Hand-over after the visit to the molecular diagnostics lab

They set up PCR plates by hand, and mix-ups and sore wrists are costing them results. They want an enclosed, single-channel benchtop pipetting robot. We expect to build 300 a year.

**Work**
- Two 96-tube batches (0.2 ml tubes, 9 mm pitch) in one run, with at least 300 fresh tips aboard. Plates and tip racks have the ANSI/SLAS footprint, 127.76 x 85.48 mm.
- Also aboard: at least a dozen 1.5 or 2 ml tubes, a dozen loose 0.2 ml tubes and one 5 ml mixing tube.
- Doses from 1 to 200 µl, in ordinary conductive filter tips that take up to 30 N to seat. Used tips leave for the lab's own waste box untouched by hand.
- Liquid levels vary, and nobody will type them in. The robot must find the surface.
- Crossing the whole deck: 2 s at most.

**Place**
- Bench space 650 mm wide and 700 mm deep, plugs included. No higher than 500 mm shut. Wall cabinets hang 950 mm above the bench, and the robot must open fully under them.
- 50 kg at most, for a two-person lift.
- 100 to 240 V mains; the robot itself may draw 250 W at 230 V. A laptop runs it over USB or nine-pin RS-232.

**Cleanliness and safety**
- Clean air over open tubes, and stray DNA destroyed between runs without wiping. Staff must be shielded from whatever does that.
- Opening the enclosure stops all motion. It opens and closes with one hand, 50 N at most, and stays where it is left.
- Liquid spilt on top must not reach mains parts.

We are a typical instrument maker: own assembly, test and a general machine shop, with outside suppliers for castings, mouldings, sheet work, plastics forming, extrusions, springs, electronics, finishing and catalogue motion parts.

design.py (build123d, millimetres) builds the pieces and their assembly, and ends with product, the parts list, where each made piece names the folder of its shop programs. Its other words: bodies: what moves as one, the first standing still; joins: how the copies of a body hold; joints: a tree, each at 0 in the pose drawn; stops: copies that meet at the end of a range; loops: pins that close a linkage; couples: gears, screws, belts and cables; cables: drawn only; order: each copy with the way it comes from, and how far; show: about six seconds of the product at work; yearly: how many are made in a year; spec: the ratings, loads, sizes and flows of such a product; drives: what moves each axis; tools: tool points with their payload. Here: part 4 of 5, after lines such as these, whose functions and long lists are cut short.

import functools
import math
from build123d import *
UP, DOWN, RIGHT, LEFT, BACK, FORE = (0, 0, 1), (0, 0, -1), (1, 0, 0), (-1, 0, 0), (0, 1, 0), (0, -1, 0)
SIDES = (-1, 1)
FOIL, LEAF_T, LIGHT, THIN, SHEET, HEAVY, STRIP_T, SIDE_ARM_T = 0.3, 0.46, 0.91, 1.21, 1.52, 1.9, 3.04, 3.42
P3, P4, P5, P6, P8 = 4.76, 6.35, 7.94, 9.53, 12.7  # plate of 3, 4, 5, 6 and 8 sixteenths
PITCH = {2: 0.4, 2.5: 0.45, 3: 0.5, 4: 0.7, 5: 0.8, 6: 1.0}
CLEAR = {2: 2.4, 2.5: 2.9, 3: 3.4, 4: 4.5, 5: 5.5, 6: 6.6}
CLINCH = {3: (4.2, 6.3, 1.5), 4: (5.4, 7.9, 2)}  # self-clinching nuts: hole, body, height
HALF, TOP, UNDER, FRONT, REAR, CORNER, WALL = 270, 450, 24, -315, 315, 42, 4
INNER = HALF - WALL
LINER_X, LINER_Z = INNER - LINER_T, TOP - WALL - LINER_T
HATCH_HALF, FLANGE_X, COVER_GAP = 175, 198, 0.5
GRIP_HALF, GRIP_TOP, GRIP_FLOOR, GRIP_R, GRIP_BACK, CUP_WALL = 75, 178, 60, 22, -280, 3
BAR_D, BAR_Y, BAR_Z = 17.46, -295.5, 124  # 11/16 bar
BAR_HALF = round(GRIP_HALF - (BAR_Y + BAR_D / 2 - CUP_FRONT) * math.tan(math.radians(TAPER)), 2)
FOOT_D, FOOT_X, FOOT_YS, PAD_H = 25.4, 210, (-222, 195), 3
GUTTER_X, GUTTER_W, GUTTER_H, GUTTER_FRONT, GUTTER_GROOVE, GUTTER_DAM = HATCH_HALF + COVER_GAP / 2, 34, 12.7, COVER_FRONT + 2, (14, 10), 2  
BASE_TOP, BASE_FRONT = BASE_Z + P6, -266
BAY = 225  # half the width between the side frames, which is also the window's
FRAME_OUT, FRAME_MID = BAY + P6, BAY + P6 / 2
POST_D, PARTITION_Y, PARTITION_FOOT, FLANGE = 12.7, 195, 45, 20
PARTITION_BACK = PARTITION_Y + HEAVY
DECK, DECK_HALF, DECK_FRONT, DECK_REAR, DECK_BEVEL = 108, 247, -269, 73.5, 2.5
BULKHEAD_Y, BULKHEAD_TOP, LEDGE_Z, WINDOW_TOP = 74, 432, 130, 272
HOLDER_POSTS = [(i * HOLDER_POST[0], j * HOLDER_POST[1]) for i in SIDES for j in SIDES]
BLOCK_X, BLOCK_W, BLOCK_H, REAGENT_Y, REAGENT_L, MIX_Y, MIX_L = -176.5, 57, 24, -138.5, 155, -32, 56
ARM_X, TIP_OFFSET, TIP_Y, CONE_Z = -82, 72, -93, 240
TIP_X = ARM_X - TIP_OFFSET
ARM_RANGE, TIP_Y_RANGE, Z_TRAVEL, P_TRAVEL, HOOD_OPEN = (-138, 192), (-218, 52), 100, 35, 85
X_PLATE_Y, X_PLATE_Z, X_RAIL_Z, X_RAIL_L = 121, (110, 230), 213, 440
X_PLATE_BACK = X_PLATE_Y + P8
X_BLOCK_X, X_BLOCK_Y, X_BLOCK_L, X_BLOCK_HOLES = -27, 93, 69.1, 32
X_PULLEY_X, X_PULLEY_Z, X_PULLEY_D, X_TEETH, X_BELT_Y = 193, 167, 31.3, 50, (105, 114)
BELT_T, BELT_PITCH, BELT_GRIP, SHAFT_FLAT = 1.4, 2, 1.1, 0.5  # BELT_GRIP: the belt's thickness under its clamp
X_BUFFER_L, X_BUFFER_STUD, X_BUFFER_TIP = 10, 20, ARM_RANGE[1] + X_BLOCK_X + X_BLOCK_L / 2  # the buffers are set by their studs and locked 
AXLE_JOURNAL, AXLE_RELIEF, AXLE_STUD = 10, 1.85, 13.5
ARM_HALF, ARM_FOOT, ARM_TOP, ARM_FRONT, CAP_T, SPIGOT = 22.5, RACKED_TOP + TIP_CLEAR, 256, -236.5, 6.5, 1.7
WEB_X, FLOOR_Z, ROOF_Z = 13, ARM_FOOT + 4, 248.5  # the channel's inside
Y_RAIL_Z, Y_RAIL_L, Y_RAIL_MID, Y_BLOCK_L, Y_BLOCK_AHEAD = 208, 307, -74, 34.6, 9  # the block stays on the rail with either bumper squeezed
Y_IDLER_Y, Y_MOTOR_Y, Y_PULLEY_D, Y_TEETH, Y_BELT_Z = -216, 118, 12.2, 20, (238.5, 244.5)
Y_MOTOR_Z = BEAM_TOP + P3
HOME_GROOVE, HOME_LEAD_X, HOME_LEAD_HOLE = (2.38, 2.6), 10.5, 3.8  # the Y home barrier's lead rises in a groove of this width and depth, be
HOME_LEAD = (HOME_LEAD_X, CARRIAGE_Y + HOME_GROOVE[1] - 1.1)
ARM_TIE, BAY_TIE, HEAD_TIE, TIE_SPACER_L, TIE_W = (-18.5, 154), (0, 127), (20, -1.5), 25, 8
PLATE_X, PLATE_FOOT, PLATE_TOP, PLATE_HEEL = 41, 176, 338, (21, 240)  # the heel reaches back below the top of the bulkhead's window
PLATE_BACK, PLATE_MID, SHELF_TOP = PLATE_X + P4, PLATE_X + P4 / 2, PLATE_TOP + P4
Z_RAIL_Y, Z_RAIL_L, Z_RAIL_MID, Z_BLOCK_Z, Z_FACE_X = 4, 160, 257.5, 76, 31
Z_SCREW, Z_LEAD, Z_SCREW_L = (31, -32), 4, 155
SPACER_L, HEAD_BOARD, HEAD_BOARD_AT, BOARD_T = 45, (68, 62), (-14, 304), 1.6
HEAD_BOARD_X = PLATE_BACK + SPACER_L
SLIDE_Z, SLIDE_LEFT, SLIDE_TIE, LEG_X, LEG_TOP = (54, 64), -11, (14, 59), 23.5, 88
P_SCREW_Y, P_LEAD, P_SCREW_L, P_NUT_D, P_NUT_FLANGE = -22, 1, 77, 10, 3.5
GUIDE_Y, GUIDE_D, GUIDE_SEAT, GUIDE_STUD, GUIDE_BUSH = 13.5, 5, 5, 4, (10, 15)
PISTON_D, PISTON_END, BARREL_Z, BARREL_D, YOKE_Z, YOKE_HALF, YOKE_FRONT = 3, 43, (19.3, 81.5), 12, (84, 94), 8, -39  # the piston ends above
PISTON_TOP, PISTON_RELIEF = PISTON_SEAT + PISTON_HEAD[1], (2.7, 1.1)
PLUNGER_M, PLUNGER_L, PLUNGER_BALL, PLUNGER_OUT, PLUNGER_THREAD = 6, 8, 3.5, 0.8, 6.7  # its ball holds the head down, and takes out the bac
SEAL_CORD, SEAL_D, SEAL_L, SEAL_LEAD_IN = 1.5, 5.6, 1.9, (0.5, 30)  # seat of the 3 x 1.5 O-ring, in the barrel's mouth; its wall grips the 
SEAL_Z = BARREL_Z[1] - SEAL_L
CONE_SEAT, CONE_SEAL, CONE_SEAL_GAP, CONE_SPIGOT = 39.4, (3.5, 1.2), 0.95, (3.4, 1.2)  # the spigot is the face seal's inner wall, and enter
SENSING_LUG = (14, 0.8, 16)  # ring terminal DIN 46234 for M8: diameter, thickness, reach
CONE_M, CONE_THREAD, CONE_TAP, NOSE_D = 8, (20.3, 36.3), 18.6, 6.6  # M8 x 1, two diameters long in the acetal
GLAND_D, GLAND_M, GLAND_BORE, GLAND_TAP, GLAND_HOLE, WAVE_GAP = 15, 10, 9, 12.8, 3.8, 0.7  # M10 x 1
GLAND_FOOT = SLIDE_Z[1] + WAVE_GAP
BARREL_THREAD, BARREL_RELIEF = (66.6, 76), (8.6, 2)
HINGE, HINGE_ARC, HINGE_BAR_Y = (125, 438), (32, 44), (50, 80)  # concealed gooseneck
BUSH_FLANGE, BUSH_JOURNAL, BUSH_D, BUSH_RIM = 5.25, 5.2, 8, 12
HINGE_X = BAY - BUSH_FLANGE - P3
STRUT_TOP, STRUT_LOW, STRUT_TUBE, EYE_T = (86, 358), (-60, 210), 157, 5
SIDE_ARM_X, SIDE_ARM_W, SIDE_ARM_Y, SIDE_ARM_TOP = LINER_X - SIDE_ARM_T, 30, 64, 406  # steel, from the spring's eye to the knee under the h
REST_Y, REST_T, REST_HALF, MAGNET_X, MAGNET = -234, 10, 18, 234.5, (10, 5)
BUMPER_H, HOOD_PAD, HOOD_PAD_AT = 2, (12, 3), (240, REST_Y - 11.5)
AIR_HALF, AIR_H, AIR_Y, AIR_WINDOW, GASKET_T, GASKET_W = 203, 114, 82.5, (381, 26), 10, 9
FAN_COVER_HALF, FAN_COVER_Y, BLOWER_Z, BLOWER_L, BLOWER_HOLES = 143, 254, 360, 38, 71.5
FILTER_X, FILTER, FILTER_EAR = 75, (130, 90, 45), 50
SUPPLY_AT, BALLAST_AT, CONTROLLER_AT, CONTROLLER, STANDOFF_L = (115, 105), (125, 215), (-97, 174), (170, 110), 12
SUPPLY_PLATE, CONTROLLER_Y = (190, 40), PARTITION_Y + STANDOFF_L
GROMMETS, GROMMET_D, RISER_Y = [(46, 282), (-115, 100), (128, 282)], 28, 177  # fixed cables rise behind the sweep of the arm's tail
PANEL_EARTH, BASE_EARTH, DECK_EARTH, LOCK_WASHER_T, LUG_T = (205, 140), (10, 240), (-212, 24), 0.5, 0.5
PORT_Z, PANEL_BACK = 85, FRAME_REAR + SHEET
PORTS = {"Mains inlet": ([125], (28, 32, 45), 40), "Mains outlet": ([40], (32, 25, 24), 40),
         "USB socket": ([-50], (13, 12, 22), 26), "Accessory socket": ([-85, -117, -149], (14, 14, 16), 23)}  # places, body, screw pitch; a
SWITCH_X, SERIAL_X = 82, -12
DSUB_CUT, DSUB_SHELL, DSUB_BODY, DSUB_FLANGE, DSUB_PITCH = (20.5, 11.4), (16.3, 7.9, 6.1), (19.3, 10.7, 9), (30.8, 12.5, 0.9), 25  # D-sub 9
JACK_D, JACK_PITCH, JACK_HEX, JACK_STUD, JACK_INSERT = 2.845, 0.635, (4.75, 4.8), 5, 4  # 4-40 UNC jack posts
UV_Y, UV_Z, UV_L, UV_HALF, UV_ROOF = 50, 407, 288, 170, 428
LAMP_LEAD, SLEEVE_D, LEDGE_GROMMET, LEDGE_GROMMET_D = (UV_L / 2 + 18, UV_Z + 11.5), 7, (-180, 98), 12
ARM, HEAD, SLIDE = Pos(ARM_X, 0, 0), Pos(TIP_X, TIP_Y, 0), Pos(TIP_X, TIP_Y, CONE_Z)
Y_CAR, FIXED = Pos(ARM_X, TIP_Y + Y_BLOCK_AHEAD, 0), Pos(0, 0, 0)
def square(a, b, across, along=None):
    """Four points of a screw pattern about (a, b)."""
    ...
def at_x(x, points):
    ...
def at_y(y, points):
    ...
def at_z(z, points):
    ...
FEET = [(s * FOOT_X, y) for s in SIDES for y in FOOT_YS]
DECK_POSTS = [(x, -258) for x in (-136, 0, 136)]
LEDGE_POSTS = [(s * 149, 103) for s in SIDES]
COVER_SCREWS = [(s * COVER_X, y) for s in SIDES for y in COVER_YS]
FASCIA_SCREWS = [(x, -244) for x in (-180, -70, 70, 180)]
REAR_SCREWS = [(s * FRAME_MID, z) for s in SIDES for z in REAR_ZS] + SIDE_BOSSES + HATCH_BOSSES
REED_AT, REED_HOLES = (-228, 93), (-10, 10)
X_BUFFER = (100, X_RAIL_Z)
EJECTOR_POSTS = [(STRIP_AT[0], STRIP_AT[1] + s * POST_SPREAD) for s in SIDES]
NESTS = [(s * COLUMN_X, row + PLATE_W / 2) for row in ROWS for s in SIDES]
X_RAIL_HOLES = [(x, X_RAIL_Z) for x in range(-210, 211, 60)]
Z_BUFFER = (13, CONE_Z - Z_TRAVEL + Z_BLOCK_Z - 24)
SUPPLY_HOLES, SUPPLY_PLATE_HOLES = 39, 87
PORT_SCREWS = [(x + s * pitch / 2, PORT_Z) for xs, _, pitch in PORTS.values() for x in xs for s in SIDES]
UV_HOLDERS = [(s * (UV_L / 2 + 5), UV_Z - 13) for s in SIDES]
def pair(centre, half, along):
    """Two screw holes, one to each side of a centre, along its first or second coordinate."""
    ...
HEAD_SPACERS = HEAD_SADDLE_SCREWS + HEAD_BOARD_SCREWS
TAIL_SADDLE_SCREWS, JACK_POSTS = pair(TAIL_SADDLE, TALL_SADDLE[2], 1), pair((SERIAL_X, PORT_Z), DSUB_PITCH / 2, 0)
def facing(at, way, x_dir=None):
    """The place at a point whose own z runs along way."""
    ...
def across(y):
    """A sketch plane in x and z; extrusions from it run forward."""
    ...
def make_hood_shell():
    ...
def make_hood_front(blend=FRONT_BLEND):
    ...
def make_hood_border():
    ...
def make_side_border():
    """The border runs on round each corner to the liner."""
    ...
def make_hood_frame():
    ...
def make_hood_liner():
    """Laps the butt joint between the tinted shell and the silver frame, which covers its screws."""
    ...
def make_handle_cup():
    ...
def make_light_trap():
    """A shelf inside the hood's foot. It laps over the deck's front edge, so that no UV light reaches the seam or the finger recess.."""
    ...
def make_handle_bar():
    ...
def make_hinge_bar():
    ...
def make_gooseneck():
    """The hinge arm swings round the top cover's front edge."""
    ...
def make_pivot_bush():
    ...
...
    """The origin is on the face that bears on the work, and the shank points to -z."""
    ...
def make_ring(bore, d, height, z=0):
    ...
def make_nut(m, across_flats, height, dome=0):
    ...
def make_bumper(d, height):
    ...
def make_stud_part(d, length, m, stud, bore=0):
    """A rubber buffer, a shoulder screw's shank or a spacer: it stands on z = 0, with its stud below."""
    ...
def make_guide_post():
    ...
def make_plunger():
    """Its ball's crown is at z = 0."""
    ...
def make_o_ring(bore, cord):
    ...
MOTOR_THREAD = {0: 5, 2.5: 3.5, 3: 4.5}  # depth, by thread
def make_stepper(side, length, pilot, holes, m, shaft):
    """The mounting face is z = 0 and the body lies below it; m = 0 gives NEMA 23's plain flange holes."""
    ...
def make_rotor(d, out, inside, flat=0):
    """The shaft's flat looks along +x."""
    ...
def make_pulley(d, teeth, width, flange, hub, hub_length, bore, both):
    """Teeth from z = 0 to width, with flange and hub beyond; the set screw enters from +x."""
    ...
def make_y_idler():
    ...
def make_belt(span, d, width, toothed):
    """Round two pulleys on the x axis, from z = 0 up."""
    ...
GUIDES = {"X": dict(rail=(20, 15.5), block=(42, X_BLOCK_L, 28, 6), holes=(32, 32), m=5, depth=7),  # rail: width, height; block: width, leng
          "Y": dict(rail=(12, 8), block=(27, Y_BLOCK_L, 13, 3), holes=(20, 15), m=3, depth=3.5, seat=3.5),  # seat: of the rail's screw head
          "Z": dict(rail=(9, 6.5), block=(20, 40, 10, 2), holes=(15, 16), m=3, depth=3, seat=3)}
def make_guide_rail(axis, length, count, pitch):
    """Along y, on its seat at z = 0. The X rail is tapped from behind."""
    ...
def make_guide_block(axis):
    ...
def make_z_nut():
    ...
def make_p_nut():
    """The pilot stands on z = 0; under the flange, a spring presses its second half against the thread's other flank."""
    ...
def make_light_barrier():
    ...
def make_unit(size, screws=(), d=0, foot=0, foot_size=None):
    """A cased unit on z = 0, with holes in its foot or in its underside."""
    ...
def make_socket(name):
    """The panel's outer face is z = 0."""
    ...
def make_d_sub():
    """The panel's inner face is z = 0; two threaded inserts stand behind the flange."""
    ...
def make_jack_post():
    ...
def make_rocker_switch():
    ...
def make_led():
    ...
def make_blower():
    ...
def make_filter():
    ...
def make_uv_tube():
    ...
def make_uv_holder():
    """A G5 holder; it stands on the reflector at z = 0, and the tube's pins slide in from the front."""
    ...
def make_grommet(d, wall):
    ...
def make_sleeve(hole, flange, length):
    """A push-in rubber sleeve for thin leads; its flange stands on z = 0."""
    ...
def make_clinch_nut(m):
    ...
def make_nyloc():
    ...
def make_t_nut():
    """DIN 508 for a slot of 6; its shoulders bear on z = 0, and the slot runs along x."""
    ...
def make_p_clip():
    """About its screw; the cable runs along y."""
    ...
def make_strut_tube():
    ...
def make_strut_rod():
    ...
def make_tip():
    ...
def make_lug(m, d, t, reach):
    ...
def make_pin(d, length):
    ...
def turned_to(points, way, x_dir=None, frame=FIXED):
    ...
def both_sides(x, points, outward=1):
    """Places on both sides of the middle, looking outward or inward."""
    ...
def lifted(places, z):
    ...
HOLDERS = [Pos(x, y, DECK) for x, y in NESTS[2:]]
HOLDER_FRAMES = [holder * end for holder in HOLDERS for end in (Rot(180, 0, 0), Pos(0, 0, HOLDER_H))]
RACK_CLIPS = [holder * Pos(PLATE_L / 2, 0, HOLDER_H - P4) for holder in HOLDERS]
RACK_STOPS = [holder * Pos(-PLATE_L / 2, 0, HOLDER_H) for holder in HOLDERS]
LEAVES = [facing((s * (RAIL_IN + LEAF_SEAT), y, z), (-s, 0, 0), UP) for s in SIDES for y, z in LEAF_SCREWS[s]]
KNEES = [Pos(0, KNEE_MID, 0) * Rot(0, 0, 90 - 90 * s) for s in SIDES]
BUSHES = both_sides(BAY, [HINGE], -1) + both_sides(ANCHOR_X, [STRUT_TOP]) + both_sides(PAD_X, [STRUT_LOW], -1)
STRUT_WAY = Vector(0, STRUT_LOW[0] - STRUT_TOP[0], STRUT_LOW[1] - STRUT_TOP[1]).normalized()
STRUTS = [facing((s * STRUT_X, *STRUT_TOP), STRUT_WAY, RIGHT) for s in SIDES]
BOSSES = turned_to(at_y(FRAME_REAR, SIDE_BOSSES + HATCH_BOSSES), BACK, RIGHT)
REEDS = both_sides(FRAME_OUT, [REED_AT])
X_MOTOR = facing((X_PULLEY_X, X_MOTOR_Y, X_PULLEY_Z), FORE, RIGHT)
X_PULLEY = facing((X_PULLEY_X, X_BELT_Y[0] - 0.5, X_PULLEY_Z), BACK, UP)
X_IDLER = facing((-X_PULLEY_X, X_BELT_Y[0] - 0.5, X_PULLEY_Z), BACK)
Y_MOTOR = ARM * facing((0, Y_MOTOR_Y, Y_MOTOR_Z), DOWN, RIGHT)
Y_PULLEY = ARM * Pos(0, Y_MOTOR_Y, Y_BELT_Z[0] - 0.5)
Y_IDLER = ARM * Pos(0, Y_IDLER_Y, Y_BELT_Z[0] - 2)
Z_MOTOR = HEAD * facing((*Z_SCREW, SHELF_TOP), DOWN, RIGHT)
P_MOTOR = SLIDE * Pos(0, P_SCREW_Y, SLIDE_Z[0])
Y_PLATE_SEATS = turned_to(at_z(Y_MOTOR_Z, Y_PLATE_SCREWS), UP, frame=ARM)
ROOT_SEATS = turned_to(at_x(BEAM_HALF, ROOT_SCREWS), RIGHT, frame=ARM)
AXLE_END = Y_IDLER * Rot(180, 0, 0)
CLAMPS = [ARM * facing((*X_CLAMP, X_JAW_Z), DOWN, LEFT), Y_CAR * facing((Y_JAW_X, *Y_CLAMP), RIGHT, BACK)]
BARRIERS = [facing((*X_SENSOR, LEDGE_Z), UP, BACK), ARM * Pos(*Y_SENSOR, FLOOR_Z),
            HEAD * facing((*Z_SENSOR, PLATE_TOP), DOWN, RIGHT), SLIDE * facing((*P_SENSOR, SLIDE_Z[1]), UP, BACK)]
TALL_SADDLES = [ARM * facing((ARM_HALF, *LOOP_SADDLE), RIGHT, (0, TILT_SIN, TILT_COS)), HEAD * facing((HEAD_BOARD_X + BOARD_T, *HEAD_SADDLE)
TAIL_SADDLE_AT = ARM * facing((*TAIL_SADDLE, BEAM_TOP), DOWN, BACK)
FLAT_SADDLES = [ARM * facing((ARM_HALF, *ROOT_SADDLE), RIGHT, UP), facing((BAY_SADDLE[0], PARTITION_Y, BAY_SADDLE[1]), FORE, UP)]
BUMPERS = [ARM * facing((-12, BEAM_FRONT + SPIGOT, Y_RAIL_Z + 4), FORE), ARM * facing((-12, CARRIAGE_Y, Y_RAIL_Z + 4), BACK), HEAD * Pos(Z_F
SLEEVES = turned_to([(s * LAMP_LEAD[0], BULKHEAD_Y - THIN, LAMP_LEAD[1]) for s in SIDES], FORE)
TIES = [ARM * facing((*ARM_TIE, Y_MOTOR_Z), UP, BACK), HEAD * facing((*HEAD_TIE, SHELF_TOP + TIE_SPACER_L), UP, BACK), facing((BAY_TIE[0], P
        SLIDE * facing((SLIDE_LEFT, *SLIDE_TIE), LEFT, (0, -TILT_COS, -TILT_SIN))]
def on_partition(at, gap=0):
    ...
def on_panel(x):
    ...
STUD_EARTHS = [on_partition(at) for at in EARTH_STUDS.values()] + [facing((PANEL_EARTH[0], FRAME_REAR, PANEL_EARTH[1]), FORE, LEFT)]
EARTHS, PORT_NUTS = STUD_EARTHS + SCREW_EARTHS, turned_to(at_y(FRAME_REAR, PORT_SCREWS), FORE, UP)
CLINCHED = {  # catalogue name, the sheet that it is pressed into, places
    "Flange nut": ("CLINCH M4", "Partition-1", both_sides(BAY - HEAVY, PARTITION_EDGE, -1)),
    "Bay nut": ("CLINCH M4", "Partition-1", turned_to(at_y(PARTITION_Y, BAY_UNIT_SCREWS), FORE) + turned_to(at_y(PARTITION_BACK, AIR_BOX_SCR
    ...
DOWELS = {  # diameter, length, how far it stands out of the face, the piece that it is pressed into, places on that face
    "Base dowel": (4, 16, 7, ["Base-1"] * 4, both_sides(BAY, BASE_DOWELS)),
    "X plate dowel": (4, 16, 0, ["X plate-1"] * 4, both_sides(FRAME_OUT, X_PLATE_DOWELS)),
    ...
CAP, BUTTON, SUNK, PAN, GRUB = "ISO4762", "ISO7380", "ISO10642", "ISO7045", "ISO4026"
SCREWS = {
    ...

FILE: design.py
    "Handle screw": (BUTTON, 4, 12, both_sides(BAR_HALF + CUP_WALL + 0.12, [(BAR_Y, BAR_Z)])),
    "Cover screw": (BUTTON, 4, 10, turned_to(at_z(UNDER, COVER_SCREWS + FASCIA_SCREWS), DOWN)),
    "Rear screw": (BUTTON, 4, 8, turned_to(at_y(PANEL_BACK, REAR_SCREWS), BACK)),
    "Port screw": (BUTTON, 3, 8, turned_to(at_y(PANEL_BACK + 2, PORT_SCREWS), BACK)),
}


def copies(piece, places):
    return [place * piece for place in places]


def screws(name):
    return copies(make_screw(*SCREWS[name][:3]), SCREWS[name][3])


def dowels(name):
    d, length, out, _, places = DOWELS[name]
    return copies(make_pin(d, length), lifted(places, out - length))


def clinched(name, piece):
    return copies(piece, CLINCHED[name][2])


def sockets(name):
    return copies(make_socket(name), [on_panel(x) for x in PORTS[name][0]])


if __name__ == "__main__":
    assembly = Compound(children=[
        FIXED * make_base(),  # Base-1
        *copies(make_foot(), [Pos(x, y, PAD_H) for x, y in FEET]),  # Foot
        *copies(make_bumper(20, PAD_H), [Pos(x, y, PAD_H) for x, y in FEET]),  # Foot pad
        *copies(make_side_frame(), [Pos(s * FRAME_MID, 0, 0) for s in SIDES]),  # Side frame
        *copies(make_deck_post(), [Pos(x, y, BASE_TOP) for x, y in DECK_POSTS]),  # Deck post
        *copies(make_ledge_post(), [Pos(x, y, BASE_TOP) for x, y in LEDGE_POSTS]),  # Ledge post
        FIXED * make_ledge(),  # Ledge-1
        FIXED * make_deck(),  # Deck-1
        FIXED * make_bulkhead(),  # Bulkhead-1
        FIXED * make_kick_strip(),  # Kick strip-1
        FIXED * make_left_rail(),  # Left nest rail-1
        FIXED * make_middle_rail(),  # Middle nest rail-1
        FIXED * make_right_rail(),  # Right nest rail-1
        *copies(make_nest_leaf(), LEAVES),  # Nest leaf
        *copies(make_holder_frame(), HOLDER_FRAMES),  # Holder frame
        *copies(make_holder_post(), [holder * Pos(x, y, P4) for holder in HOLDERS for x, y in HOLDER_POSTS]),  # Holder post
        *copies(make_rack_clip(), RACK_CLIPS),  # Rack clip
        *copies(make_rack_stop(), RACK_STOPS),  # Rack stop
        *copies(make_tube_adapter(), [Pos(x, y, DECK) for x, y in NESTS[:2]]),  # Tube adapter
        Pos(BLOCK_X, REAGENT_Y, DECK) * make_reagent_block(),  # Reagent block-1
        Pos(BLOCK_X, MIX_Y, DECK) * make_mix_block(),  # Mix block-1
        FIXED * make_chute(),  # Chute-1
        FIXED * make_chute_bezel(),  # Chute bezel-1
        *copies(make_ejector_post(), [Pos(x, y, DECK) for x, y in EJECTOR_POSTS]),  # Ejector post
        FIXED * make_ejector(),  # Ejector-1
        FIXED * make_x_plate(),  # X plate-1
        facing((0, X_PLATE_Y, X_RAIL_Z), FORE, UP) * make_guide_rail("X", X_RAIL_L, len(X_RAIL_HOLES), 60),  # X rail-1
        ARM * facing((X_BLOCK_X, X_PLATE_Y, X_RAIL_Z), FORE, UP) * make_guide_block("X"),  # X block-1
        X_MOTOR * make_stepper(56.4, 56, 38.1, 47.14, 0, 6.35),  # X motor-1
        X_MOTOR * Rot(0, 0, 90) * make_rotor(6.35, 24, 55, SHAFT_FLAT),  # X rotor-1
        X_PULLEY * make_pulley(X_PULLEY_D, X_TEETH, 10, 36, 20, 7, 6.37, False),  # X pulley-1
        facing((-X_PULLEY_X, X_PLATE_Y, X_PULLEY_Z), FORE) * make_idler_spacer(),  # Idler spacer-1
        facing((-X_PULLEY_X, X_PLATE_BACK, X_PULLEY_Z), BACK, RIGHT) * make_t_nut(),  # Idler nut-1
        X_IDLER * Pos(0, 0, -1.1) * make_x_idler(),  # X idler-1
        *copies(make_ring(5, 8.5, 5), [X_IDLER, X_IDLER * Pos(0, 0, 5)]),  # Idler bearing inner
        *copies(make_ring(8.56, 16, 5), [X_IDLER, X_IDLER * Pos(0, 0, 5)]),  # Idler bearing outer
        facing((0, X_BELT_Y[0], X_PULLEY_Z), BACK, RIGHT) * make_belt(2 * X_PULLEY_X, X_PULLEY_D, X_BELT_Y[1] - X_BELT_Y[0], True),  # X belt-1
        *copies(make_stud_part(10, X_BUFFER_L, 4, X_BUFFER_STUD), both_sides(X_BUFFER_TIP + X_BUFFER_L, [X_BUFFER], -1)),  # X buffer
        *copies(make_nut(4, 7, 3.2), both_sides(BAY, [X_BUFFER], -1)),  # Buffer nut
        ARM * make_x_carriage(),  # X carriage-1
        *copies(make_belt_clamp(), CLAMPS),  # Belt clamp
        ARM * across(X_BLOCK_Y + THIN).location * make_x_flag(),  # X flag-1
        *copies(make_light_barrier(), BARRIERS),  # Light barrier
        Pos(*LEDGE_GROMMET, LEDGE_Z - P4) * make_grommet(LEDGE_GROMMET_D, P4),  # Ledge grommet-1
        ARM * make_beam(),  # Beam-1
        *copies(make_ring(5.3, 10, 1), ROOT_SEATS),  # Root washer
        ARM * make_arm_cover(),  # Arm cover-1
        ARM * make_end_cap(),  # End cap-1
        ARM * facing((WEB_X, Y_RAIL_MID, Y_RAIL_Z), LEFT, UP) * make_guide_rail("Y", Y_RAIL_L, 12, 25),  # Y rail-1
        Y_CAR * facing((WEB_X, 0, Y_RAIL_Z), LEFT, UP) * make_guide_block("Y"),  # Y block-1
        ARM * make_y_motor_plate(),  # Y motor plate-1

        ARM * Pos(*HOME_LEAD, Y_MOTOR_Z) * make_sleeve(HOME_LEAD_HOLE, 6, 11),  # Home sleeve-1
        *copies(make_ring(4.3, 9, 0.8), Y_PLATE_SEATS),  # Y plate washer
        Y_MOTOR * make_stepper(42.3, 38, 22, 31, 3, 5),  # Y motor-1
        Y_MOTOR * make_rotor(5, 24, 37, SHAFT_FLAT),  # Y rotor-1
        Y_PULLEY * make_pulley(Y_PULLEY_D, Y_TEETH, 7, 16, 16, 7, 5.02, True),  # Y pulley-1
        ARM * facing((0, Y_IDLER_Y, ROOF_Z), DOWN) * make_y_axle(),  # Y axle-1
        ARM * Pos(0, Y_IDLER_Y, ARM_TOP) * make_ring(5.3, 15, 1.2),  # Y axle washer-1
        ARM * Pos(0, Y_IDLER_Y, ARM_TOP + 1.2) * make_nut(5, 8, 4, 10),  # Y axle nut-1
        Y_IDLER * make_ring(5, 7, 10),  # Y idler sleeve-1
        Y_IDLER * make_y_idler(),  # Y idler-1
        AXLE_END * make_ring(3.2, 7, 0.5),  # Axle washer-1
        ARM * facing((0, (Y_IDLER_Y + Y_MOTOR_Y) / 2, Y_BELT_Z[0]), UP, BACK) * make_belt(Y_MOTOR_Y - Y_IDLER_Y, Y_PULLEY_D, Y_BELT_Z[1] - Y_BELT_Z[0], False),  # Y belt-1
        Y_CAR * make_y_carriage(),  # Y carriage-1
        *copies(make_bumper(6, BUMPER_H), BUMPERS),  # Bumper
        *copies(make_tall_saddle(), TALL_SADDLES + [TAIL_SADDLE_AT]),  # Tall saddle
        *copies(make_flat_saddle(), FLAT_SADDLES),  # Flat saddle
        *copies(make_p_clip(), TIES),  # P-clip
        HEAD * Pos(*HEAD_TIE, SHELF_TOP) * make_stud_part(5.5, TIE_SPACER_L, 3, 6, 9),  # P-clip spacer-1
        HEAD * make_head_plate(),  # Head plate-1
        HEAD * make_head_cover(),  # Head cover-1
        *copies(make_stud_part(5.5, SPACER_L, 3, 6, 9), turned_to(at_x(PLATE_BACK, HEAD_SPACERS), RIGHT, frame=HEAD)),  # Head spacer
        HEAD * facing((HEAD_BOARD_X + BOARD_T, *HEAD_BOARD_AT), LEFT, FORE) * make_head_board(),  # Head board-1
        HEAD * facing((PLATE_X, Z_RAIL_Y, Z_RAIL_MID), LEFT, BACK) * make_guide_rail("Z", Z_RAIL_L, 8, 20),  # Z rail-1
        SLIDE * facing((PLATE_X, Z_RAIL_Y, Z_BLOCK_Z), LEFT, BACK) * make_guide_block("Z"),  # Z block-1
        HEAD * facing((PLATE_X, *Z_BUFFER), LEFT) * make_stud_part(8, 8, 3, 6),  # Z buffer-1
        HEAD * make_z_shelf(),  # Z shelf-1
        Z_MOTOR * make_stepper(42.3, 33, 22, 31, 3, 8),  # Z motor-1
        Z_MOTOR * make_rotor(8, Z_SCREW_L, 32),  # Z lead screw-1
        SLIDE * Pos(*Z_SCREW, SLIDE_Z[1]) * make_z_nut(),  # Z nut-1
        SLIDE * make_z_slide(),  # Z slide-1
        SLIDE * Plane.YZ.offset(LEG_X - THIN).location * make_z_flag(),  # Z flag-1
        P_MOTOR * make_stepper(28.2, 32, 22, 23, 2.5, 6),  # P motor-1
        P_MOTOR * make_rotor(6, P_SCREW_L, 31),  # P lead screw-1
        SLIDE * Pos(0, GUIDE_Y, SLIDE_Z[1] - GUIDE_SEAT) * make_guide_post(),  # Guide post-1
        SLIDE * make_barrel(),  # Barrel-1
        SLIDE * Pos(0, 0, SEAL_Z + SEAL_CORD / 2) * make_o_ring(PISTON_D, SEAL_CORD),  # Piston seal-1
        SLIDE * Pos(0, 0, SLIDE_Z[1]) * make_ring(10.5, 20, 0.5),  # Gland washer-1
        SLIDE * make_gland(),  # Gland-1
        SLIDE * Pos(0, 0, CONE_SEAT - CONE_SEAL_GAP / 2) * make_o_ring(*CONE_SEAL),  # Cone seal-1
        SLIDE * Pos(0, 0, BARREL_Z[0] - SENSING_LUG[1]) * Rot(0, 0, 150) * make_lug(8, *SENSING_LUG),  # Sensing lug-1
        SLIDE * make_cone(),  # Cone-1
        SLIDE * make_tip(),  # Tip-1
        SLIDE * make_piston(),  # Piston-1
        SLIDE * make_yoke(),  # Yoke-1
        SLIDE * Pos(0, 0, PISTON_TOP) * make_plunger(),  # Piston plunger-1
        SLIDE * Pos(0, P_SCREW_Y, YOKE_Z[0]) * make_p_nut(),  # P nut-1
        SLIDE * Pos(0, GUIDE_Y, YOKE_Z[1] - GUIDE_BUSH[1]) * make_ring(GUIDE_D + 0.02, *GUIDE_BUSH),  # Guide bush-1
        SLIDE * across(YOKE_FRONT).location * make_p_flag(),  # P flag-1
        FIXED * make_partition(),  # Partition-1
        *clinched("Flange nut", make_clinch_nut(4)),  # Flange nut
        *clinched("Bay nut", make_clinch_nut(4)),  # Bay nut
        *clinched("Saddle nut", make_clinch_nut(3)),  # Saddle nut
        *clinched("Reflector nut", make_clinch_nut(3)),  # Reflector nut
        *clinched("Blower nut", make_clinch_nut(4)),  # Blower nut
        *clinched("Standoff", make_ring(3, CLINCH[3][0], STANDOFF_L)),  # Standoff
        *clinched("Earth stud", make_ring(0, 4, 8)),  # Earth stud
        *clinched("Panel stud", make_ring(0, 4, 8)),  # Panel stud
        *copies(make_sleeve(SLEEVE_D, 10, 3.5), SLEEVES),  # Lead sleeve
        *copies(make_ring(4.3, 8, LOCK_WASHER_T), EARTHS),  # Earth washer
        *copies(make_lug(4, 8.4, LUG_T, 13), lifted(EARTHS, LOCK_WASHER_T)),  # Earth lug
        *copies(make_nut(4, 7, 3.2), lifted(STUD_EARTHS, LOCK_WASHER_T + LUG_T)),  # Earth nut
        *copies(make_grommet(GROMMET_D, HEAVY), turned_to(at_y(PARTITION_Y, GROMMETS), BACK)),  # Grommet
        Pos(0, AIR_Y, 0) * make_air_box(),  # Air box-1
        Pos(0, FAN_COVER_Y, 0) * Rot(0, 0, 180) * make_fan_cover(),  # Fan cover-1
        FIXED * make_air_gasket(),  # Air gasket-1
        facing((0, FAN_COVER_Y, BLOWER_Z), BACK, LEFT) * make_blower(),  # Blower-1
        *copies(make_filter(), [on_partition((s * FILTER_X, BLOWER_Z)) for s in SIDES]),  # HEPA cartridge
        on_partition(SUPPLY_AT) * make_supply_plate(),  # Supply plate-1
        on_partition(SUPPLY_AT, HEAVY) * make_unit((159, 97, 30), pair((0, 0), SUPPLY_HOLES, 0), 3),  # Power supply-1
        on_partition(BALLAST_AT) * make_unit((118, 40, 28), pair((0, 0), 65, 0), CLEAR[4], 2, (140, 20)),  # Ballast-1
        on_partition(CONTROLLER_AT, CONTROLLER_Y - PARTITION_BACK) * make_controller(),  # Controller-1
        *copies(make_unit((13, 13, 6), pair((0, 0), REED_HOLES[1], 0), CLEAR[3], 2, (28, 9)), REEDS),  # Hood switch
        FIXED * make_reflector(),  # Reflector-1
        *copies(make_uv_holder(), turned_to([(x, BULKHEAD_Y - THIN, UV_Z) for x, _ in UV_HOLDERS], FORE, RIGHT)),  # Lamp holder
        facing((0, UV_Y, UV_Z), RIGHT, UP) * make_uv_tube(),  # UV lamp-1
        FIXED * make_fascia(),  # Fascia-1
        facing(LAMP_AT - LAMP_WAY * (WALL + 1), LAMP_WAY, RIGHT) * make_led(),  # Status lamp-1
        FIXED * make_left_cover(),  # Left cover-1
        FIXED * make_right_cover(),  # Right cover-1
        Pos(-INNER, 0, 0) * make_left_sill(),  # Left sill-1
        Pos(DECK_HALF + COVER_GAP, 0, 0) * make_right_sill(),  # Right sill-1
        FIXED * make_hatch(),  # Top panel-1
        *copies(make_gutter(), [Pos(s * GUTTER_X, 0, TOP - WALL) for s in SIDES]),  # Gutter
        FIXED * make_top_lip(),  # Top lip-1
        *copies(make_side_lip(), [Pos(0, REAR - WALL / 2, 0) * Rot(0, 0, 90 - 90 * s) for s in SIDES]),  # Side lip
        *copies(make_cover_boss(), BOSSES),  # Cover boss
        *copies(make_ring(4, 5, 6, -6), BOSSES),  # Boss insert
        FIXED * make_rear_panel(),  # Rear panel-1
        *copies(make_downpipe(), [Pos(s * GUTTER_X, PANEL_BACK, 0) for s in SIDES]),  # Downpipe
        *sockets("Mains inlet"),  # Mains inlet
        *sockets("Mains outlet"),  # Mains outlet
        on_panel(SERIAL_X) * Pos(0, 0, -SHEET) * make_d_sub(),  # Serial socket-1
        *copies(make_jack_post(), turned_to(at_y(PANEL_BACK, JACK_POSTS), BACK, UP)),  # Jack post
        *sockets("USB socket"),  # USB socket
        *sockets("Accessory socket"),  # Accessory socket
        *copies(make_nyloc(), PORT_NUTS),  # Port nut
        on_panel(SWITCH_X) * Rot(0, 0, 90) * make_rocker_switch(),  # Mains switch-1
        FIXED * make_hood_frame(),  # Hood frame-1
        FIXED * make_hood_shell(),  # Hood shell-1
        FIXED * make_hood_liner(),  # Hood liner-1
        FIXED * make_hood_front(),  # Hood front-1
        FIXED * make_hood_border(),  # Hood border-1
        *copies(make_side_border(), [Pos(-INNER, 0, 0), Pos(LINER_X, 0, 0)]),  # Side border
        FIXED * make_handle_cup(),  # Handle cup-1
        FIXED * make_light_trap(),  # Light trap-1
        facing((-BAR_HALF, BAR_Y, BAR_Z), RIGHT) * make_handle_bar(),  # Handle bar-1
        FIXED * make_hinge_bar(),  # Hinge bar-1
        *copies(make_gooseneck(), [Pos(-HINGE_X - P3, 0, 0), Pos(HINGE_X, 0, 0)]),  # Gooseneck
        *copies(make_side_arm(), [Pos(-LINER_X, 0, 0), Pos(SIDE_ARM_X, 0, 0)]),  # Side arm
        *copies(make_hood_knee(), KNEES),  # Hood knee
        *copies(make_ring(4.3, 12, 1), both_sides(SIDE_ARM_X, [STRUT_LOW], -1)),  # Eye washer
        *copies(make_hood_rest(), [facing((s * MAGNET_X, REST_Y, DECK + HOOD_PAD[1]), UP, (s, 0, 0)) for s in SIDES]),  # Hood rest
        *copies(make_ring(0, *MAGNET), [Pos(s * MAGNET_X, REST_Y, DECK + HOOD_PAD[1]) for s in SIDES]),  # Magnet
        *copies(make_bumper(*HOOD_PAD), [Pos(s * HOOD_PAD_AT[0], HOOD_PAD_AT[1], DECK + HOOD_PAD[1]) for s in SIDES]),  # Hood pad
        FIXED * make_left_strut_anchor(),  # Left strut anchor-1
        FIXED * make_right_strut_anchor(),  # Right strut anchor-1
        *copies(make_strut_tube(), STRUTS),  # Strut tube
        *copies(make_strut_rod(), STRUTS),  # Strut rod
        *copies(make_pivot_bush(), BUSHES),  # Pivot bush
        *copies(make_ring(4.3, 12, 1), lifted(BUSHES, BUSH_FLANGE + BUSH_JOURNAL)),  # Pivot washer
        *dowels("Base dowel"),  # Base dowel
        *dowels("X plate dowel"),  # X plate dowel
        *dowels("Root dowel"),  # Root dowel
        *dowels("Head dowel"),  # Head dowel
        *dowels("Shelf dowel"),  # Shelf dowel
        *dowels("X rail pin"),  # X rail pin
        *dowels("X block pin"),  # X block pin
        *dowels("Y rail pin"),  # Y rail pin
        *dowels("Y block pin"),  # Y block pin
        *dowels("Z rail pin"),  # Z rail pin
        *dowels("Z block pin"),  # Z block pin
        *dowels("Block pin"),  # Block pin
        *dowels("Row A pin"),  # Row A pin
        *screws("Foot screw"),  # Foot screw
        *screws("Post screw"),  # Post screw
        *screws("Frame screw"),  # Frame screw
        *screws("Ledge screw"),  # Ledge screw
        *screws("Deck screw"),  # Deck screw
        *screws("Nest rail screw"),  # Nest rail screw
        *screws("Leaf screw"),  # Leaf screw
        *screws("Holder screw"),  # Holder screw
        *screws("Clip screw"),  # Clip screw
        *screws("Stop screw"),  # Stop screw
        *screws("Chute screw"),  # Chute screw
        *screws("Ejector post screw"),  # Ejector post screw
        *screws("Ejector screw"),  # Ejector screw
        *screws("Bulkhead screw"),  # Bulkhead screw
        *screws("Strip screw"),  # Strip screw
        *screws("X plate screw"),  # X plate screw
        *screws("X rail screw"),  # X rail screw
        *screws("X motor screw"),  # X motor screw
        *screws("X pulley screw"),  # X pulley screw
        *screws("X idler screw"),  # X idler screw
        *screws("X block screw"),  # X block screw
        *screws("X flag screw"),  # X flag screw
        *screws("Axle screw"),  # Axle screw
        *screws("Clamp screw"),  # Clamp screw
        *screws("Barrier screw"),  # Barrier screw
        *screws("Y barrier screw"),  # Y barrier screw
        *screws("Root screw"),  # Root screw
        *screws("Y rail screw"),  # Y rail screw
        *screws("Y plate screw"),  # Y plate screw
        *screws("Y motor screw"),  # Y motor screw
        *screws("Y pulley screw"),  # Y pulley screw
        *screws("Y block screw"),  # Y block screw
        *screws("Arm cover screw"),  # Arm cover screw
        *screws("End cap screw"),  # End cap screw
        *screws("Cap lug screw"),  # Cap lug screw
        *screws("P-clip screw"),  # P-clip screw
        *screws("Tall saddle screw"),  # Tall saddle screw
        *screws("Tail saddle screw"),  # Tail saddle screw
        *screws("Flat saddle screw"),  # Flat saddle screw
        *screws("Head screw"),  # Head screw
        *screws("Head cover screw"),  # Head cover screw
        *screws("Head board screw"),  # Head board screw
        *screws("Z rail screw"),  # Z rail screw
        *screws("Shelf screw"),  # Shelf screw
        *screws("Z motor screw"),  # Z motor screw
        *screws("Z block screw"),  # Z block screw
        *screws("Z nut screw"),  # Z nut screw
        *screws("Z flag screw"),  # Z flag screw
        *screws("P motor screw"),  # P motor screw
        *screws("P nut screw"),  # P nut screw
        *screws("P flag screw"),  # P flag screw
        *screws("Partition screw"),  # Partition screw
        *screws("Earth screw"),  # Earth screw
        *screws("Air box screw"),  # Air box screw
        *screws("Fan cover screw"),  # Fan cover screw
        *screws("Blower screw"),  # Blower screw
        *screws("Filter screw"),  # Filter screw
        *screws("Supply screw"),  # Supply screw
        *screws("Supply plate screw"),  # Supply plate screw
        *screws("Ballast screw"),  # Ballast screw
        *screws("Controller screw"),  # Controller screw
        *screws("Reflector screw"),  # Reflector screw
        *screws("Lamp holder screw"),  # Lamp holder screw
        *screws("Hood switch screw"),  # Hood switch screw
        *screws("Anchor screw"),  # Anchor screw
        *screws("Pivot screw"),  # Pivot screw
        *screws("Gooseneck screw"),  # Gooseneck screw
        *screws("Knee screw"),  # Knee screw
        *screws("Side arm screw"),  # Side arm screw
        *screws("Liner side screw"),  # Liner side screw
        *screws("Liner top screw"),  # Liner top screw
        *screws("Handle screw"),  # Handle screw
        *screws("Cover screw"),  # Cover screw
        *screws("Rear screw"),  # Rear screw
        *screws("Port screw"),  # Port screw
    ])


# ---- The product
def some(name, *numbers):
    return [f"{name}-{n}" for n in numbers]


def every(*names):
    """All copies of these screws, dowels or clinch parts."""
    return [f"{name}-{n + 1}" for name in names for n in range(len({**SCREWS, **DOWELS, **CLINCHED}[name][-1]))]


def one(*names):
    return [f"{name}-1" for name in names]


def put(names, way=None, travel=30):
    return {"put": names, "from": list(way), "travel": travel} if way else {"put": names}


def axially(name, places, numbers, travel):
    """Steps that bring these copies in, each along its own axis."""
    ways = {}
    for n in numbers or range(1, len(places) + 1):
        ways.setdefault(tuple(round(v, 3) + 0.0 for v in places[n - 1].z_axis.direction), []).append(f"{name}-{n}")
    return [put(names, way, travel) for way, names in ways.items()]


def fasten(name, *numbers):
    return axially(name, SCREWS[name][3], numbers, SCREWS[name][2] + 2)


def pin(name, *numbers):
    return axially(name, DOWELS[name][-1], numbers, DOWELS[name][1] + 2)


def clinch(*names):
    """Nuts go in from their body's side; studs and standoffs go through from the far face."""
    return [step for name in names for step in axially(name, [place * Rot(180 * ("nut" not in name), 0, 0) for place in CLINCHED[name][2]], (), 15)]


def earth(*numbers):
    """The toothed washer goes under the lug, and bites through the finish."""
    return [step for name in ("Earth washer", "Earth lug") for step in axially(name, EARTHS, numbers, 10)]


def group(name, steps, way, travel):
    return [{"group": name, "steps": steps}, put([f"@{name}"], way, travel)]


def sided(name, travel, outward=1, first=1):
    """A left and a right copy, each from its own side."""
    return [put([f"{name}-{first + k}"], (s * outward, 0, 0), travel) for k, s in enumerate(SIDES)]


def thread(male, d, start, end, pitch=None):
    return {"male": male, "d": d, "pitch": pitch or PITCH[d], "from": list(start), "to": list(end)}


def tapped_in(points, d, depth):
    return [thread(False, d, p, (p[0], p[1], p[2] + depth)) for p in points]


def made(material, finish, *names):
    return {name: {"folder": name.lower().replace(" ", "_"), "material": material, "finish": finish} for name in names}


def bought(text, finish, grams, **more):
    return {"bought": text, "finish": finish, "grams": grams, **more}


def stepper(text, holes, m, grams):
    return bought(text, "black paint", grams, threads=tapped_in(at_z(0, square(0, 0, holes)), m, -MOTOR_THREAD[m]) if m else [])


def guide_block(axis, text, finish, grams):
    g = GUIDES[axis]
    return bought(text, finish, grams, material="steel", threads=tapped_in(at_z(g["block"][2], square(0, 0, *g["holes"])), g["m"], -g["depth"]))


def stud(m, length):
    return [thread(True, m, (0, 0, 0), (0, 0, -length))]


SILVER, BLACK, TINTED = "#c3c5ca paint", "#17171a anodised", "#1c10b0 clear"
PLATE, BENDABLE = "aluminium 6061-T6", "aluminium 5052-H32"
X_GUIDE, Y_GUIDE, Z_GUIDE = "linear guide EGH20CA, preloaded, rail 440 tapped from behind", f"linear guide MGN12C, rail {Y_RAIL_L}", "linear guide MGN9H, rail 160"
X_STEPPER, Y_STEPPER = "stepper motor NEMA 23 x 56, 1.8 deg, 1.5 A, 0.9 N m", "stepper motor NEMA 17 x 38, 1.8 deg, 1.2 A, 0.36 N m"
Z_STEPPER, P_STEPPER = "stepper motor NEMA 17 x 33 with lead screw Tr8x4, 1 A, 0.25 N m", "stepper motor NEMA 11 x 32 with lead screw Tr6x1, 0.67 A, 0.06 N m"
GAS_SPRING, Y_IDLER_UNIT = "friction gas spring 6/15, 120 stroke, 100 N, holds 70 N either way, with eyes 8", "idler pulley GT2 20 teeth with two ball bearings, bore 5"

pieces = {
    **made("acrylic", TINTED, "Hood shell", "Hood front"),
    **made("ABS", SILVER, "Hood frame", "Hood liner", "Hood border", "Side border", "Handle cup", "Fascia", "Left cover", "Right cover", "Left sill", "Right sill", "Top panel", "Top lip", "Side lip"),
    **made("ABS", "grey plastic", "Cover boss", "Hood rest", "Light trap", "Gutter", "Downpipe"),
    **made("ABS", "black plastic", "Chute", "Chute bezel"),
    **made("acetal (POM)", "black plastic", "Ejector", "Tall saddle", "Flat saddle", "Barrel"),
    **made(PLATE, "aluminium", "Base", "Side frame", "Deck post", "Ledge post", "Ledge", "Deck", "Foot", "X plate", "Handle bar", "Hood knee", "Y motor plate", "Z shelf", "Belt clamp",
           "Yoke", "Ejector post"),
    **made(PLATE, BLACK, "Kick strip", "Left nest rail", "Middle nest rail", "Right nest rail", "Holder frame", "Holder post", "Tube adapter", "Reagent block", "Mix block",
           "X carriage", "X idler", "End cap", "Y carriage", "Head plate", "Z slide", "Hinge bar", "Left strut anchor", "Right strut anchor"),
    **made("aluminium 6063-T6", BLACK, "Beam"),
    **made(BENDABLE, BLACK, "Arm cover", "Rack stop", "X flag"),
    **made(BENDABLE, SILVER, "Head cover"),
    **made(BENDABLE, "aluminium", "Reflector", "Air box", "Fan cover"),
    **made("steel DC01", SILVER, "Bulkhead", "Rear panel"),
    **made("galvanised steel DX51D", "zinc steel", "Partition", "Supply plate"),
    **made("stainless steel 304", "stainless steel", "Gooseneck", "Side arm", "Z flag", "P flag"),
    **made("stainless steel 303", "stainless steel", "Idler spacer", "Y axle", "Cone", "Piston"),
    **made("stainless spring steel 301", "stainless steel", "Nest leaf", "Rack clip"),
    **made("brass C360", "brass", "Pivot bush", "Gland"),
    **made("foam", "dark grey plastic", "Air gasket"),
    **made("FR4", "green plastic", "Controller"),
    **made("FR4", "#a8321e plastic", "Head board"),
    **{name: {"bought": f"{standard} M{m}x{length}", "finish": "stainless steel"} for name, (standard, m, length, _) in SCREWS.items()},
    **{name: {"bought": catalogue} for name, (catalogue, _, _) in CLINCHED.items()},
    **{name: {"bought": f"ISO2338 {d}x{length}"} for name, (d, length, *_) in DOWELS.items()},
    "Strip screw": {"bought": "ISO7380 M4x12", "finish": "blackened steel"},
    "Foot pad": {"bought": "FOOT 20x3"}, "Bumper": {"bought": "FOOT 6x2"}, "Hood pad": {"bought": "FOOT 12x3"}, "Magnet": {"bought": "MAGNET 10x5"},
    "Boss insert": {"bought": "INSERT M4x6"}, "Status lamp": {"bought": "LED 3", "finish": "#203020 plastic"},
    "Axle washer": {"bought": "ISO7089 M3"}, "Y plate washer": {"bought": "ISO7089 M4"}, "Root washer": {"bought": "ISO7089 M5", "finish": "stainless steel"},
    "Gland washer": {"bought": "DIN137 M10", "finish": "stainless steel"}, "Port nut": {"bought": "ISO10511 M3"},
    "Buffer nut": {"bought": "ISO4032 M4"}, "Earth nut": {"bought": "ISO4032 M4"}, "Y axle nut": {"bought": "DIN1587 M5", "finish": "stainless steel"}, "Mains switch": {"bought": "SWITCH rocker"},
    "Idler bearing inner": {"bought": "BEARING 625"}, "Idler bearing outer": {"bought": "BEARING 625"},
    "Piston seal": {"bought": "ORING 3x1.5", "material": "rubber FKM"}, "Cone seal": {"bought": "ORING 3.5x1.2", "material": "rubber FKM"},
    "Y axle washer": bought("large washer ISO 7093 for M5", "stainless steel", 1.5), **dict.fromkeys(("Pivot washer", "Eye washer"), bought("large washer ISO 7093 for M4", "stainless steel", 0.8)),
    "Idler nut": bought("T-slot nut DIN 508, M5 for slot 6", "blackened steel", 4, material="steel", threads=tapped_in([(0, 0, -4)], 5, 8)),
    "X rail": bought(X_GUIDE, "blackened steel", 920, material="steel", threads=tapped_in([(0, x, 0) for x, _ in X_RAIL_HOLES], 6, 9)),
    "X block": guide_block("X", X_GUIDE, "blackened steel", 240),
    "Y rail": bought(Y_GUIDE, "steel", 200, material="steel"), "Y block": guide_block("Y", Y_GUIDE, "steel", 34),
    "Z rail": bought(Z_GUIDE, "steel", 61, material="steel"), "Z block": guide_block("Z", Z_GUIDE, "steel", 26),
    "X motor": stepper(X_STEPPER, 47.14, 0, 690), "X rotor": bought(X_STEPPER, "steel", 19),
    "Y motor": stepper(Y_STEPPER, 31, 3, 270), "Y rotor": bought(Y_STEPPER, "steel", 9),
    "Z motor": stepper(Z_STEPPER, 31, 3, 200), "Z lead screw": bought(Z_STEPPER, "stainless steel", 68, threads=[thread(True, 8, (0, 0, 4), (0, 0, Z_SCREW_L), 2)]),
    "P motor": stepper(P_STEPPER, 23, 2.5, 102), "P lead screw": bought(P_STEPPER, "stainless steel", 22, threads=[thread(True, 6, (0, 0, 4), (0, 0, P_SCREW_L))]),
    "Z nut": bought("flange nut Tr8x4, acetal", "black plastic", 3, material="acetal (POM)", threads=[thread(False, 8, (0, 0, -10), (0, 0, 3.5), 2)]),
    "P nut": bought("anti-backlash flange nut Tr6x1, acetal, spring-loaded", "black plastic", 3, material="acetal (POM)", threads=[thread(False, 6, (0, 0, -P_NUT_FLANGE - 8), (0, 0, 10))]),
    "Piston plunger": bought("short ball plunger M6 x 8, spring-loaded, 9 N, with hexagon socket", "stainless steel", 1.2, material="stainless steel 303",
                             threads=[thread(True, PLUNGER_M, (0, 0, PLUNGER_OUT), (0, 0, PLUNGER_OUT + PLUNGER_L))]),
    "Guide bush": bought("linear ball bush LM5UU", "steel", 4, material="steel"),
    "X pulley": bought("timing pulley GT2 50 teeth, bore 6.35", BLACK, 26, material="aluminium", threads=[thread(False, 3, (10, 0, 14.5), (3.2, 0, 14.5))]),
    "Y pulley": bought("timing pulley GT2 20 teeth, bore 5", "aluminium", 6, material="aluminium", threads=[thread(False, 3, (8, 0, 11.5), (2.5, 0, 11.5))]),
    "Y idler sleeve": bought(Y_IDLER_UNIT, "steel", 2), "Y idler": bought(Y_IDLER_UNIT, "aluminium", 4),
    "X belt": bought("timing belt GT2, 9 wide, glass cord, 872 long", "black rubber", 11, material="rubber CR"),

    "Y belt": bought("timing belt GT2, 6 wide, glass cord, 708 long", "black rubber", 6, material="rubber CR"),
    "X buffer": bought("buffer 10 x 10 of urethane rubber, 90 Shore A, with stud M4 x 20", "black rubber", 4, threads=stud(4, X_BUFFER_STUD)),
    "Z buffer": bought("stop buffer 8 x 8, a urethane rubber sleeve on a steel core of 5, with stud M3 x 6", "black rubber", 2, threads=stud(3, 6)),
    "Guide post": bought("hardened and ground shoulder screw 5 x 70, M4", "steel", 13, material="steel", threads=stud(GUIDE_STUD, 5)),
    "Head spacer": bought("spacer M3 x 45, male and female", "aluminium", 3, threads=stud(3, 6) + tapped_in([(0, 0, SPACER_L)], 3, -9)),
    "P-clip spacer": bought("spacer M3 x 25, male and female", "aluminium", 2, threads=stud(3, 6) + tapped_in([(0, 0, TIE_SPACER_L)], 3, -9)),
    "P-clip": bought("nylon P-clip 4.8 for M3", "black plastic", 0.4, material="PA6"),
    "Light barrier": bought("slotted light barrier 5 V with leads, gap 3.1, holes 19 apart", "black plastic", 1),
    "Sensing lug": bought("ring terminal DIN 46234 M8, 0.8 thick", "brass", 0.9, material="brass"),
    "Earth lug": bought("ring terminal M4", "brass", 0.25, material="brass"), "Earth washer": bought("toothed lock washer DIN 6797 for M4", "zinc steel", 0.14),
    "Tip": bought("conductive filter tip 200 ul", "black plastic", 0.4, material="PP"),
    "Grommet": bought("rubber grommet 28", "black rubber", 3, material="rubber EPDM"),
    "Ledge grommet": bought("rubber grommet 12, slit", "black rubber", 0.9, material="rubber EPDM"),
    "Lead sleeve": bought("push-in rubber sleeve 7", "black rubber", 0.15, material="rubber EPDM"),
    "Home sleeve": bought("push-in rubber sleeve 4 x 11", "black rubber", 0.15, material="rubber EPDM"),
    "Blower": bought("high-pressure fan 80 x 38, 24 V 9 W", "black plastic", 190),
    "HEPA cartridge": bought("HEPA H14 filter cartridge 130 x 90 x 45 with gasket", "white plastic", 170),
    "Power supply": bought("enclosed power supply 100-240 V to 24 V 150 W", "aluminium", 480, threads=tapped_in(at_z(0, pair((0, 0), SUPPLY_HOLES, 0)), 3, 6)),
    "Ballast": bought("electronic ballast 24 V for an 8 W UV tube", "white plastic", 120),
    "Hood switch": bought("reed switch, flange mount, 1 A", "black plastic", 4),
    "UV lamp": bought("UV-C tube G8T5, 8 W", "white plastic", 30, material="glass"),
    "Lamp holder": bought("G5 lamp holder with spring clip", "white plastic", 6),
    "Mains inlet": bought("IEC C14 inlet 250 V with filter and 2.5 A fuse", "black plastic", 65),
    "Mains outlet": bought("IEC C13 outlet 250 V", "black plastic", 12),
    "Serial socket": bought("D-sub 9 socket, RS-232, with 4-40 inserts", "steel", 8,
                            threads=[thread(False, JACK_D, (x, y, 0), (x, y, -JACK_INSERT), JACK_PITCH) for x, y in pair((0, 0), DSUB_PITCH / 2, 0)]),
    "Jack post": bought("D-sub jack post 4-40 UNC", "steel", 0.7, material="brass", threads=[thread(True, JACK_D, (0, 0, 0), (0, 0, -JACK_STUD), JACK_PITCH)]),
    "USB socket": bought("USB type B panel socket", "black plastic", 10),
    "Accessory socket": bought("mini-DIN 4 panel socket", "black plastic", 6),
    "Strut tube": bought(GAS_SPRING, "black paint", 64, material="steel"), "Strut rod": bought(GAS_SPRING, "blackened steel", 42, material="steel"),
}
pieces["Nest leaf"]["flexible"] = pieces["Rack clip"]["flexible"] = True
pieces["Barrel"]["threads"] = [thread(False, CONE_M, (0, 0, BARREL_Z[0]), (0, 0, BARREL_Z[0] + CONE_TAP), 1), thread(True, GLAND_M, *[(0, 0, z) for z in BARREL_THREAD], 1)]
pieces["Gland"]["threads"] = [thread(False, GLAND_M, (0, 0, GLAND_FOOT), (0, 0, GLAND_FOOT + GLAND_TAP), 1)]
pieces["Cone"]["threads"] = [thread(True, CONE_M, *[(0, 0, z) for z in CONE_THREAD], 1)]
pieces["Y axle"]["threads"] = [thread(True, 5, (0, 0, -AXLE_RELIEF), (0, 0, -AXLE_STUD))]

bodies = {
    "frame": ["Base-1"],
    "X pulley": one("X rotor", "X pulley", "X pulley screw"),
    "X idler": one("X idler") + some("Idler bearing outer", 1, 2),
    "arm": one("X block", "X carriage", "Belt clamp", "X flag", "Beam", "Arm cover", "End cap", "Y rail", "Y motor plate", "Home sleeve", "Y motor", "Y axle", "Y axle washer", "Y axle nut",
               "Y idler sleeve", "Y belt", "Tall saddle", "Flat saddle", "P-clip", "P-clip screw", "Axle washer", "Axle screw")
    + every("X block screw", "X flag screw", "Root screw", "Y rail screw", "Y plate screw", "Y motor screw", "Arm cover screw", "End cap screw", "Cap lug screw", "Y barrier screw")
    + every("Tail saddle screw", "Root dowel", "X block pin", "Y rail pin") + some("Root washer", 1, 2)
    + some("Clamp screw", 1, 2) + some("Y plate washer", 1, 2) + some("Tall saddle screw", 1, 2) + some("Flat saddle screw", 1, 2) + some("Bumper", 1, 2)
    + ["Light barrier-2", "Tall saddle-3"],
    "Y pulley": one("Y rotor", "Y pulley", "Y pulley screw"),
    "Y idler": one("Y idler"),
    "head": one("Y block", "Y carriage", "Head plate", "Head cover", "Head board", "Z rail", "Z buffer", "Z shelf", "Z motor", "P-clip spacer") + some("Head spacer", 1, 2, 3, 4)
    + every("Y block screw", "Head screw", "Head cover screw", "Head board screw", "Z rail screw", "Shelf screw", "Z motor screw", "Head dowel", "Shelf dowel", "Y block pin", "Z rail pin")
    + some("Clamp screw", 3, 4) + some("Barrier screw", 3, 4) + some("Tall saddle screw", 3, 4) + ["Belt clamp-2", "Light barrier-3", "Tall saddle-2", "Bumper-3", "P-clip-2", "P-clip screw-2"],
    "Z screw": one("Z lead screw"),
    "pipettor": one("Z block", "Z slide", "Z nut", "Z flag", "P motor", "Guide post", "Barrel", "Piston seal", "Gland washer", "Gland", "Cone seal", "Sensing lug", "Cone", "Tip")
    + every("Z block screw", "Z nut screw", "Z flag screw", "P motor screw", "Z block pin") + some("Barrier screw", 5, 6) + ["Light barrier-4", "P-clip-4", "P-clip screw-4"]
    + ["Earth washer-9", "Earth lug-9", "Earth screw-3"],
    "P screw": one("P lead screw"),
    "piston": one("Piston", "Yoke", "Piston plunger", "P nut", "Guide bush", "P flag") + every("P nut screw", "P flag screw"),
    "hood": one("Hood frame", "Hood shell", "Hood liner", "Hood front", "Hood border", "Handle cup", "Light trap", "Handle bar", "Hinge bar")
    + every("Gooseneck screw", "Handle screw", "Knee screw", "Side arm screw", "Liner side screw", "Liner top screw")
    + [copy for name in ("Gooseneck", "Side arm", "Hood knee", "Eye washer", "Side border", "Hood rest", "Magnet", "Hood pad") for copy in some(name, 1, 2)]
    + [copy for name in ("Pivot bush", "Pivot washer", "Pivot screw") for copy in some(name, 5, 6)],
    "left strut": ["Strut tube-1"], "left rod": ["Strut rod-1"], "right strut": ["Strut tube-2"], "right rod": ["Strut rod-2"],
}

joins = [
    *[[f"Foot pad-{n}", f"Foot-{n}", "glue"] for n in range(1, 5)], *[[copy, host, "press"] for name in DOWELS for copy, host in zip(every(name), DOWELS[name][3])],
    *[[f"Boss insert-{n}", f"Cover boss-{n}", "press"] for n in range(1, 7)],  # set with heat
    *[[f"Cover boss-{n + 1}", cover, "glue"] for n, cover in enumerate(one("Left cover", "Left cover", "Right cover", "Right cover", "Top panel", "Top panel"))],
    ["Chute bezel-1", "Chute-1", "glue"], ["Left sill-1", "Left cover-1", "glue"], ["Right sill-1", "Right cover-1", "glue"], ["Status lamp-1", "Fascia-1", "glue"], ["Air gasket-1", "Air box-1", "glue"],
    ["Mains switch-1", "Rear panel-1", "snap"], *[[f"Grommet-{n}", "Partition-1", "snap"] for n in (1, 2, 3)], ["Ledge grommet-1", "Ledge-1", "snap"],
    *[["UV lamp-1", f"Lamp holder-{n}", "clamp"] for n in (1, 2)],  # by spring contacts inside the holders
    *[[copy, "Deck-1", "rests"] for copy in some("Holder frame", 1, 3, 5, 7) + some("Tube adapter", 1, 2) + one("Reagent block", "Mix block")],
    *[[f"Lead sleeve-{n}", "Bulkhead-1", "press"] for n in (1, 2)], ["Home sleeve-1", "Y motor plate-1", "press"],
    *[[copy, sheet, "press"] for name, (_, sheet, _) in CLINCHED.items() for copy in every(name)],
    *[[f"Idler bearing outer-{n}", "X idler-1", "glue"] for n in (1, 2)], ["Guide bush-1", "Yoke-1", "glue"],  # retaining compound
    ["Bumper-1", "End cap-1", "glue"], ["Bumper-2", "X carriage-1", "glue"], ["Bumper-3", "Z shelf-1", "glue"],
    ["Tip-1", "Cone-1", "press"],  # the robot wedges it on its taper and strips it again
    *[[copy, "Hood liner-1", "glue"] for copy in one("Hood frame", "Hood shell") + some("Hood rest", 1, 2)],
    *[[f"Side border-{n}", "Hood shell-1", "glue"] for n in (1, 2)],
    *[["Light trap-1", copy, "glue"] for copy in one("Handle cup") + some("Side border", 1, 2)], *[[f"Gutter-{n}", "Top panel-1", "glue"] for n in (1, 2)],
    ["Top lip-1", "Top panel-1", "glue"], ["Side lip-1", "Left cover-1", "glue"], ["Side lip-2", "Right cover-1", "glue"], *[[f"Downpipe-{n}", "Rear panel-1", "glue"] for n in (1, 2)],
    *[[copy, "Hood front-1", "glue"] for copy in one("Hood shell", "Hood border", "Handle cup")],
    *[[f"{name}-{n}", f"Hood rest-{n}", "glue"] for name in ("Magnet", "Hood pad") for n in (1, 2)],
]


def joint(name, kind, on, moves, at, axis, span=None, **more):
    return {"name": name, "type": kind, "on": on, "moves": moves, "at": list(at), "axis": list(axis), **({"range": list(span)} if span else {}), **more}


X_SPAN, Y_SPAN = [x - ARM_X for x in ARM_RANGE], [y - TIP_Y for y in TIP_Y_RANGE]
joints = [
    joint("x", "slide", "frame", "arm", (ARM_X + X_BLOCK_X, X_PLATE_Y - 8, X_RAIL_Z), RIGHT, X_SPAN),
    joint("x motor", "hinge", "frame", "X pulley", X_MOTOR.position, BACK),
    joint("x idler", "hinge", "frame", "X idler", X_IDLER.position, BACK),
    joint("y", "slide", "arm", "head", (ARM_X + WEB_X - 4, TIP_Y + Y_BLOCK_AHEAD, Y_RAIL_Z), BACK, Y_SPAN),
    joint("y motor", "hinge", "arm", "Y pulley", Y_MOTOR.position, UP),
    joint("y idler", "hinge", "arm", "Y idler", Y_IDLER.position, UP),
    joint("z", "slide", "head", "pipettor", (TIP_X + PLATE_X - 3, TIP_Y + Z_RAIL_Y, CONE_Z + Z_BLOCK_Z), UP, (-Z_TRAVEL, 0)),  # the lowest 16 are for the bare cone
    joint("z motor", "hinge", "head", "Z screw", Z_MOTOR.position, UP),
    joint("piston", "slide", "pipettor", "piston", (TIP_X, TIP_Y + GUIDE_Y, CONE_Z + sum(YOKE_Z) / 2), UP, (0, P_TRAVEL)),
    joint("piston motor", "hinge", "pipettor", "P screw", P_MOTOR.position, UP),
    joint("hood", "hinge", "frame", "hood", (0, *HINGE), LEFT, (0, HOOD_OPEN), holds_by=["Strut rod-1", "Strut tube-1"]),
    *[joint(f"{side} strut", "hinge", "frame", f"{side} strut", place.position, RIGHT) for side, place in zip(("left", "right"), STRUTS)],
    *[joint(f"{side} rod", "slide", f"{side} strut", f"{side} rod", place.position + STRUT_WAY * (STRUT_TUBE - 6), STRUT_WAY) for side, place in zip(("left", "right"), STRUTS)],
]

X_FEED, Y_FEED = X_TEETH * BELT_PITCH, Y_TEETH * BELT_PITCH  # mm a turn
couples = [
    {"follows": "x motor", "drive": "x", "ratio": 360 / X_FEED, "between": ["X pulley-1", "Belt clamp-1"], "belt": "X belt-1"},
    {"follows": "x idler", "drive": "x motor", "between": ["X idler-1", "X pulley-1"], "belt": "X belt-1"},
    {"follows": "y motor", "drive": "y", "ratio": -360 / Y_FEED, "between": ["Y pulley-1", "Belt clamp-2"], "belt": "Y belt-1"},
    {"follows": "y idler", "drive": "y motor", "between": ["Y idler-1", "Y pulley-1"], "belt": "Y belt-1"},
    {"follows": "z motor", "drive": "z", "ratio": -360 / Z_LEAD, "between": ["Z lead screw-1", "Z nut-1"], "starts": 2},
    {"follows": "piston motor", "drive": "piston", "ratio": -360 / P_LEAD, "between": ["P lead screw-1", "P nut-1"]},
]


FRAMES = {"frame": FIXED, "arm": ARM, "head": HEAD, "pipettor": SLIDE}
BLACK_LEAD, GREY_LEAD, BEND = "black rubber", "grey plastic", 3.4  # BEND: radius in diameters


def lead(d, finish, *legs):
    """A cable along corner points, each corner rounded, by a fourth number if it has one; between two legs it hangs free."""
    through = []
    for body, *corners in legs:
        points = [(FRAMES[body] * Pos(*p[:3])).position for p in corners]
        ways = [(b - a).normalized() for a, b in zip(points, points[1:])]
        marks = [(points[0], ways[0])]
        for p, a, b, corner in zip(points[1:], ways, ways[1:], corners[1:]):
            cut = (corner[3] if len(corner) > 3 else BEND * d) * math.tan(math.radians(a.get_angle(b)) / 2)
            marks += [(p - a * cut, a), (p + b * cut, b)]
        through += [[body, [round(v, 2) for v in p], [round(v, 3) for v in way]] for p, way in marks + [(points[-1], ways[-1])]]
    return {"d": d, "finish": finish, "through": through}
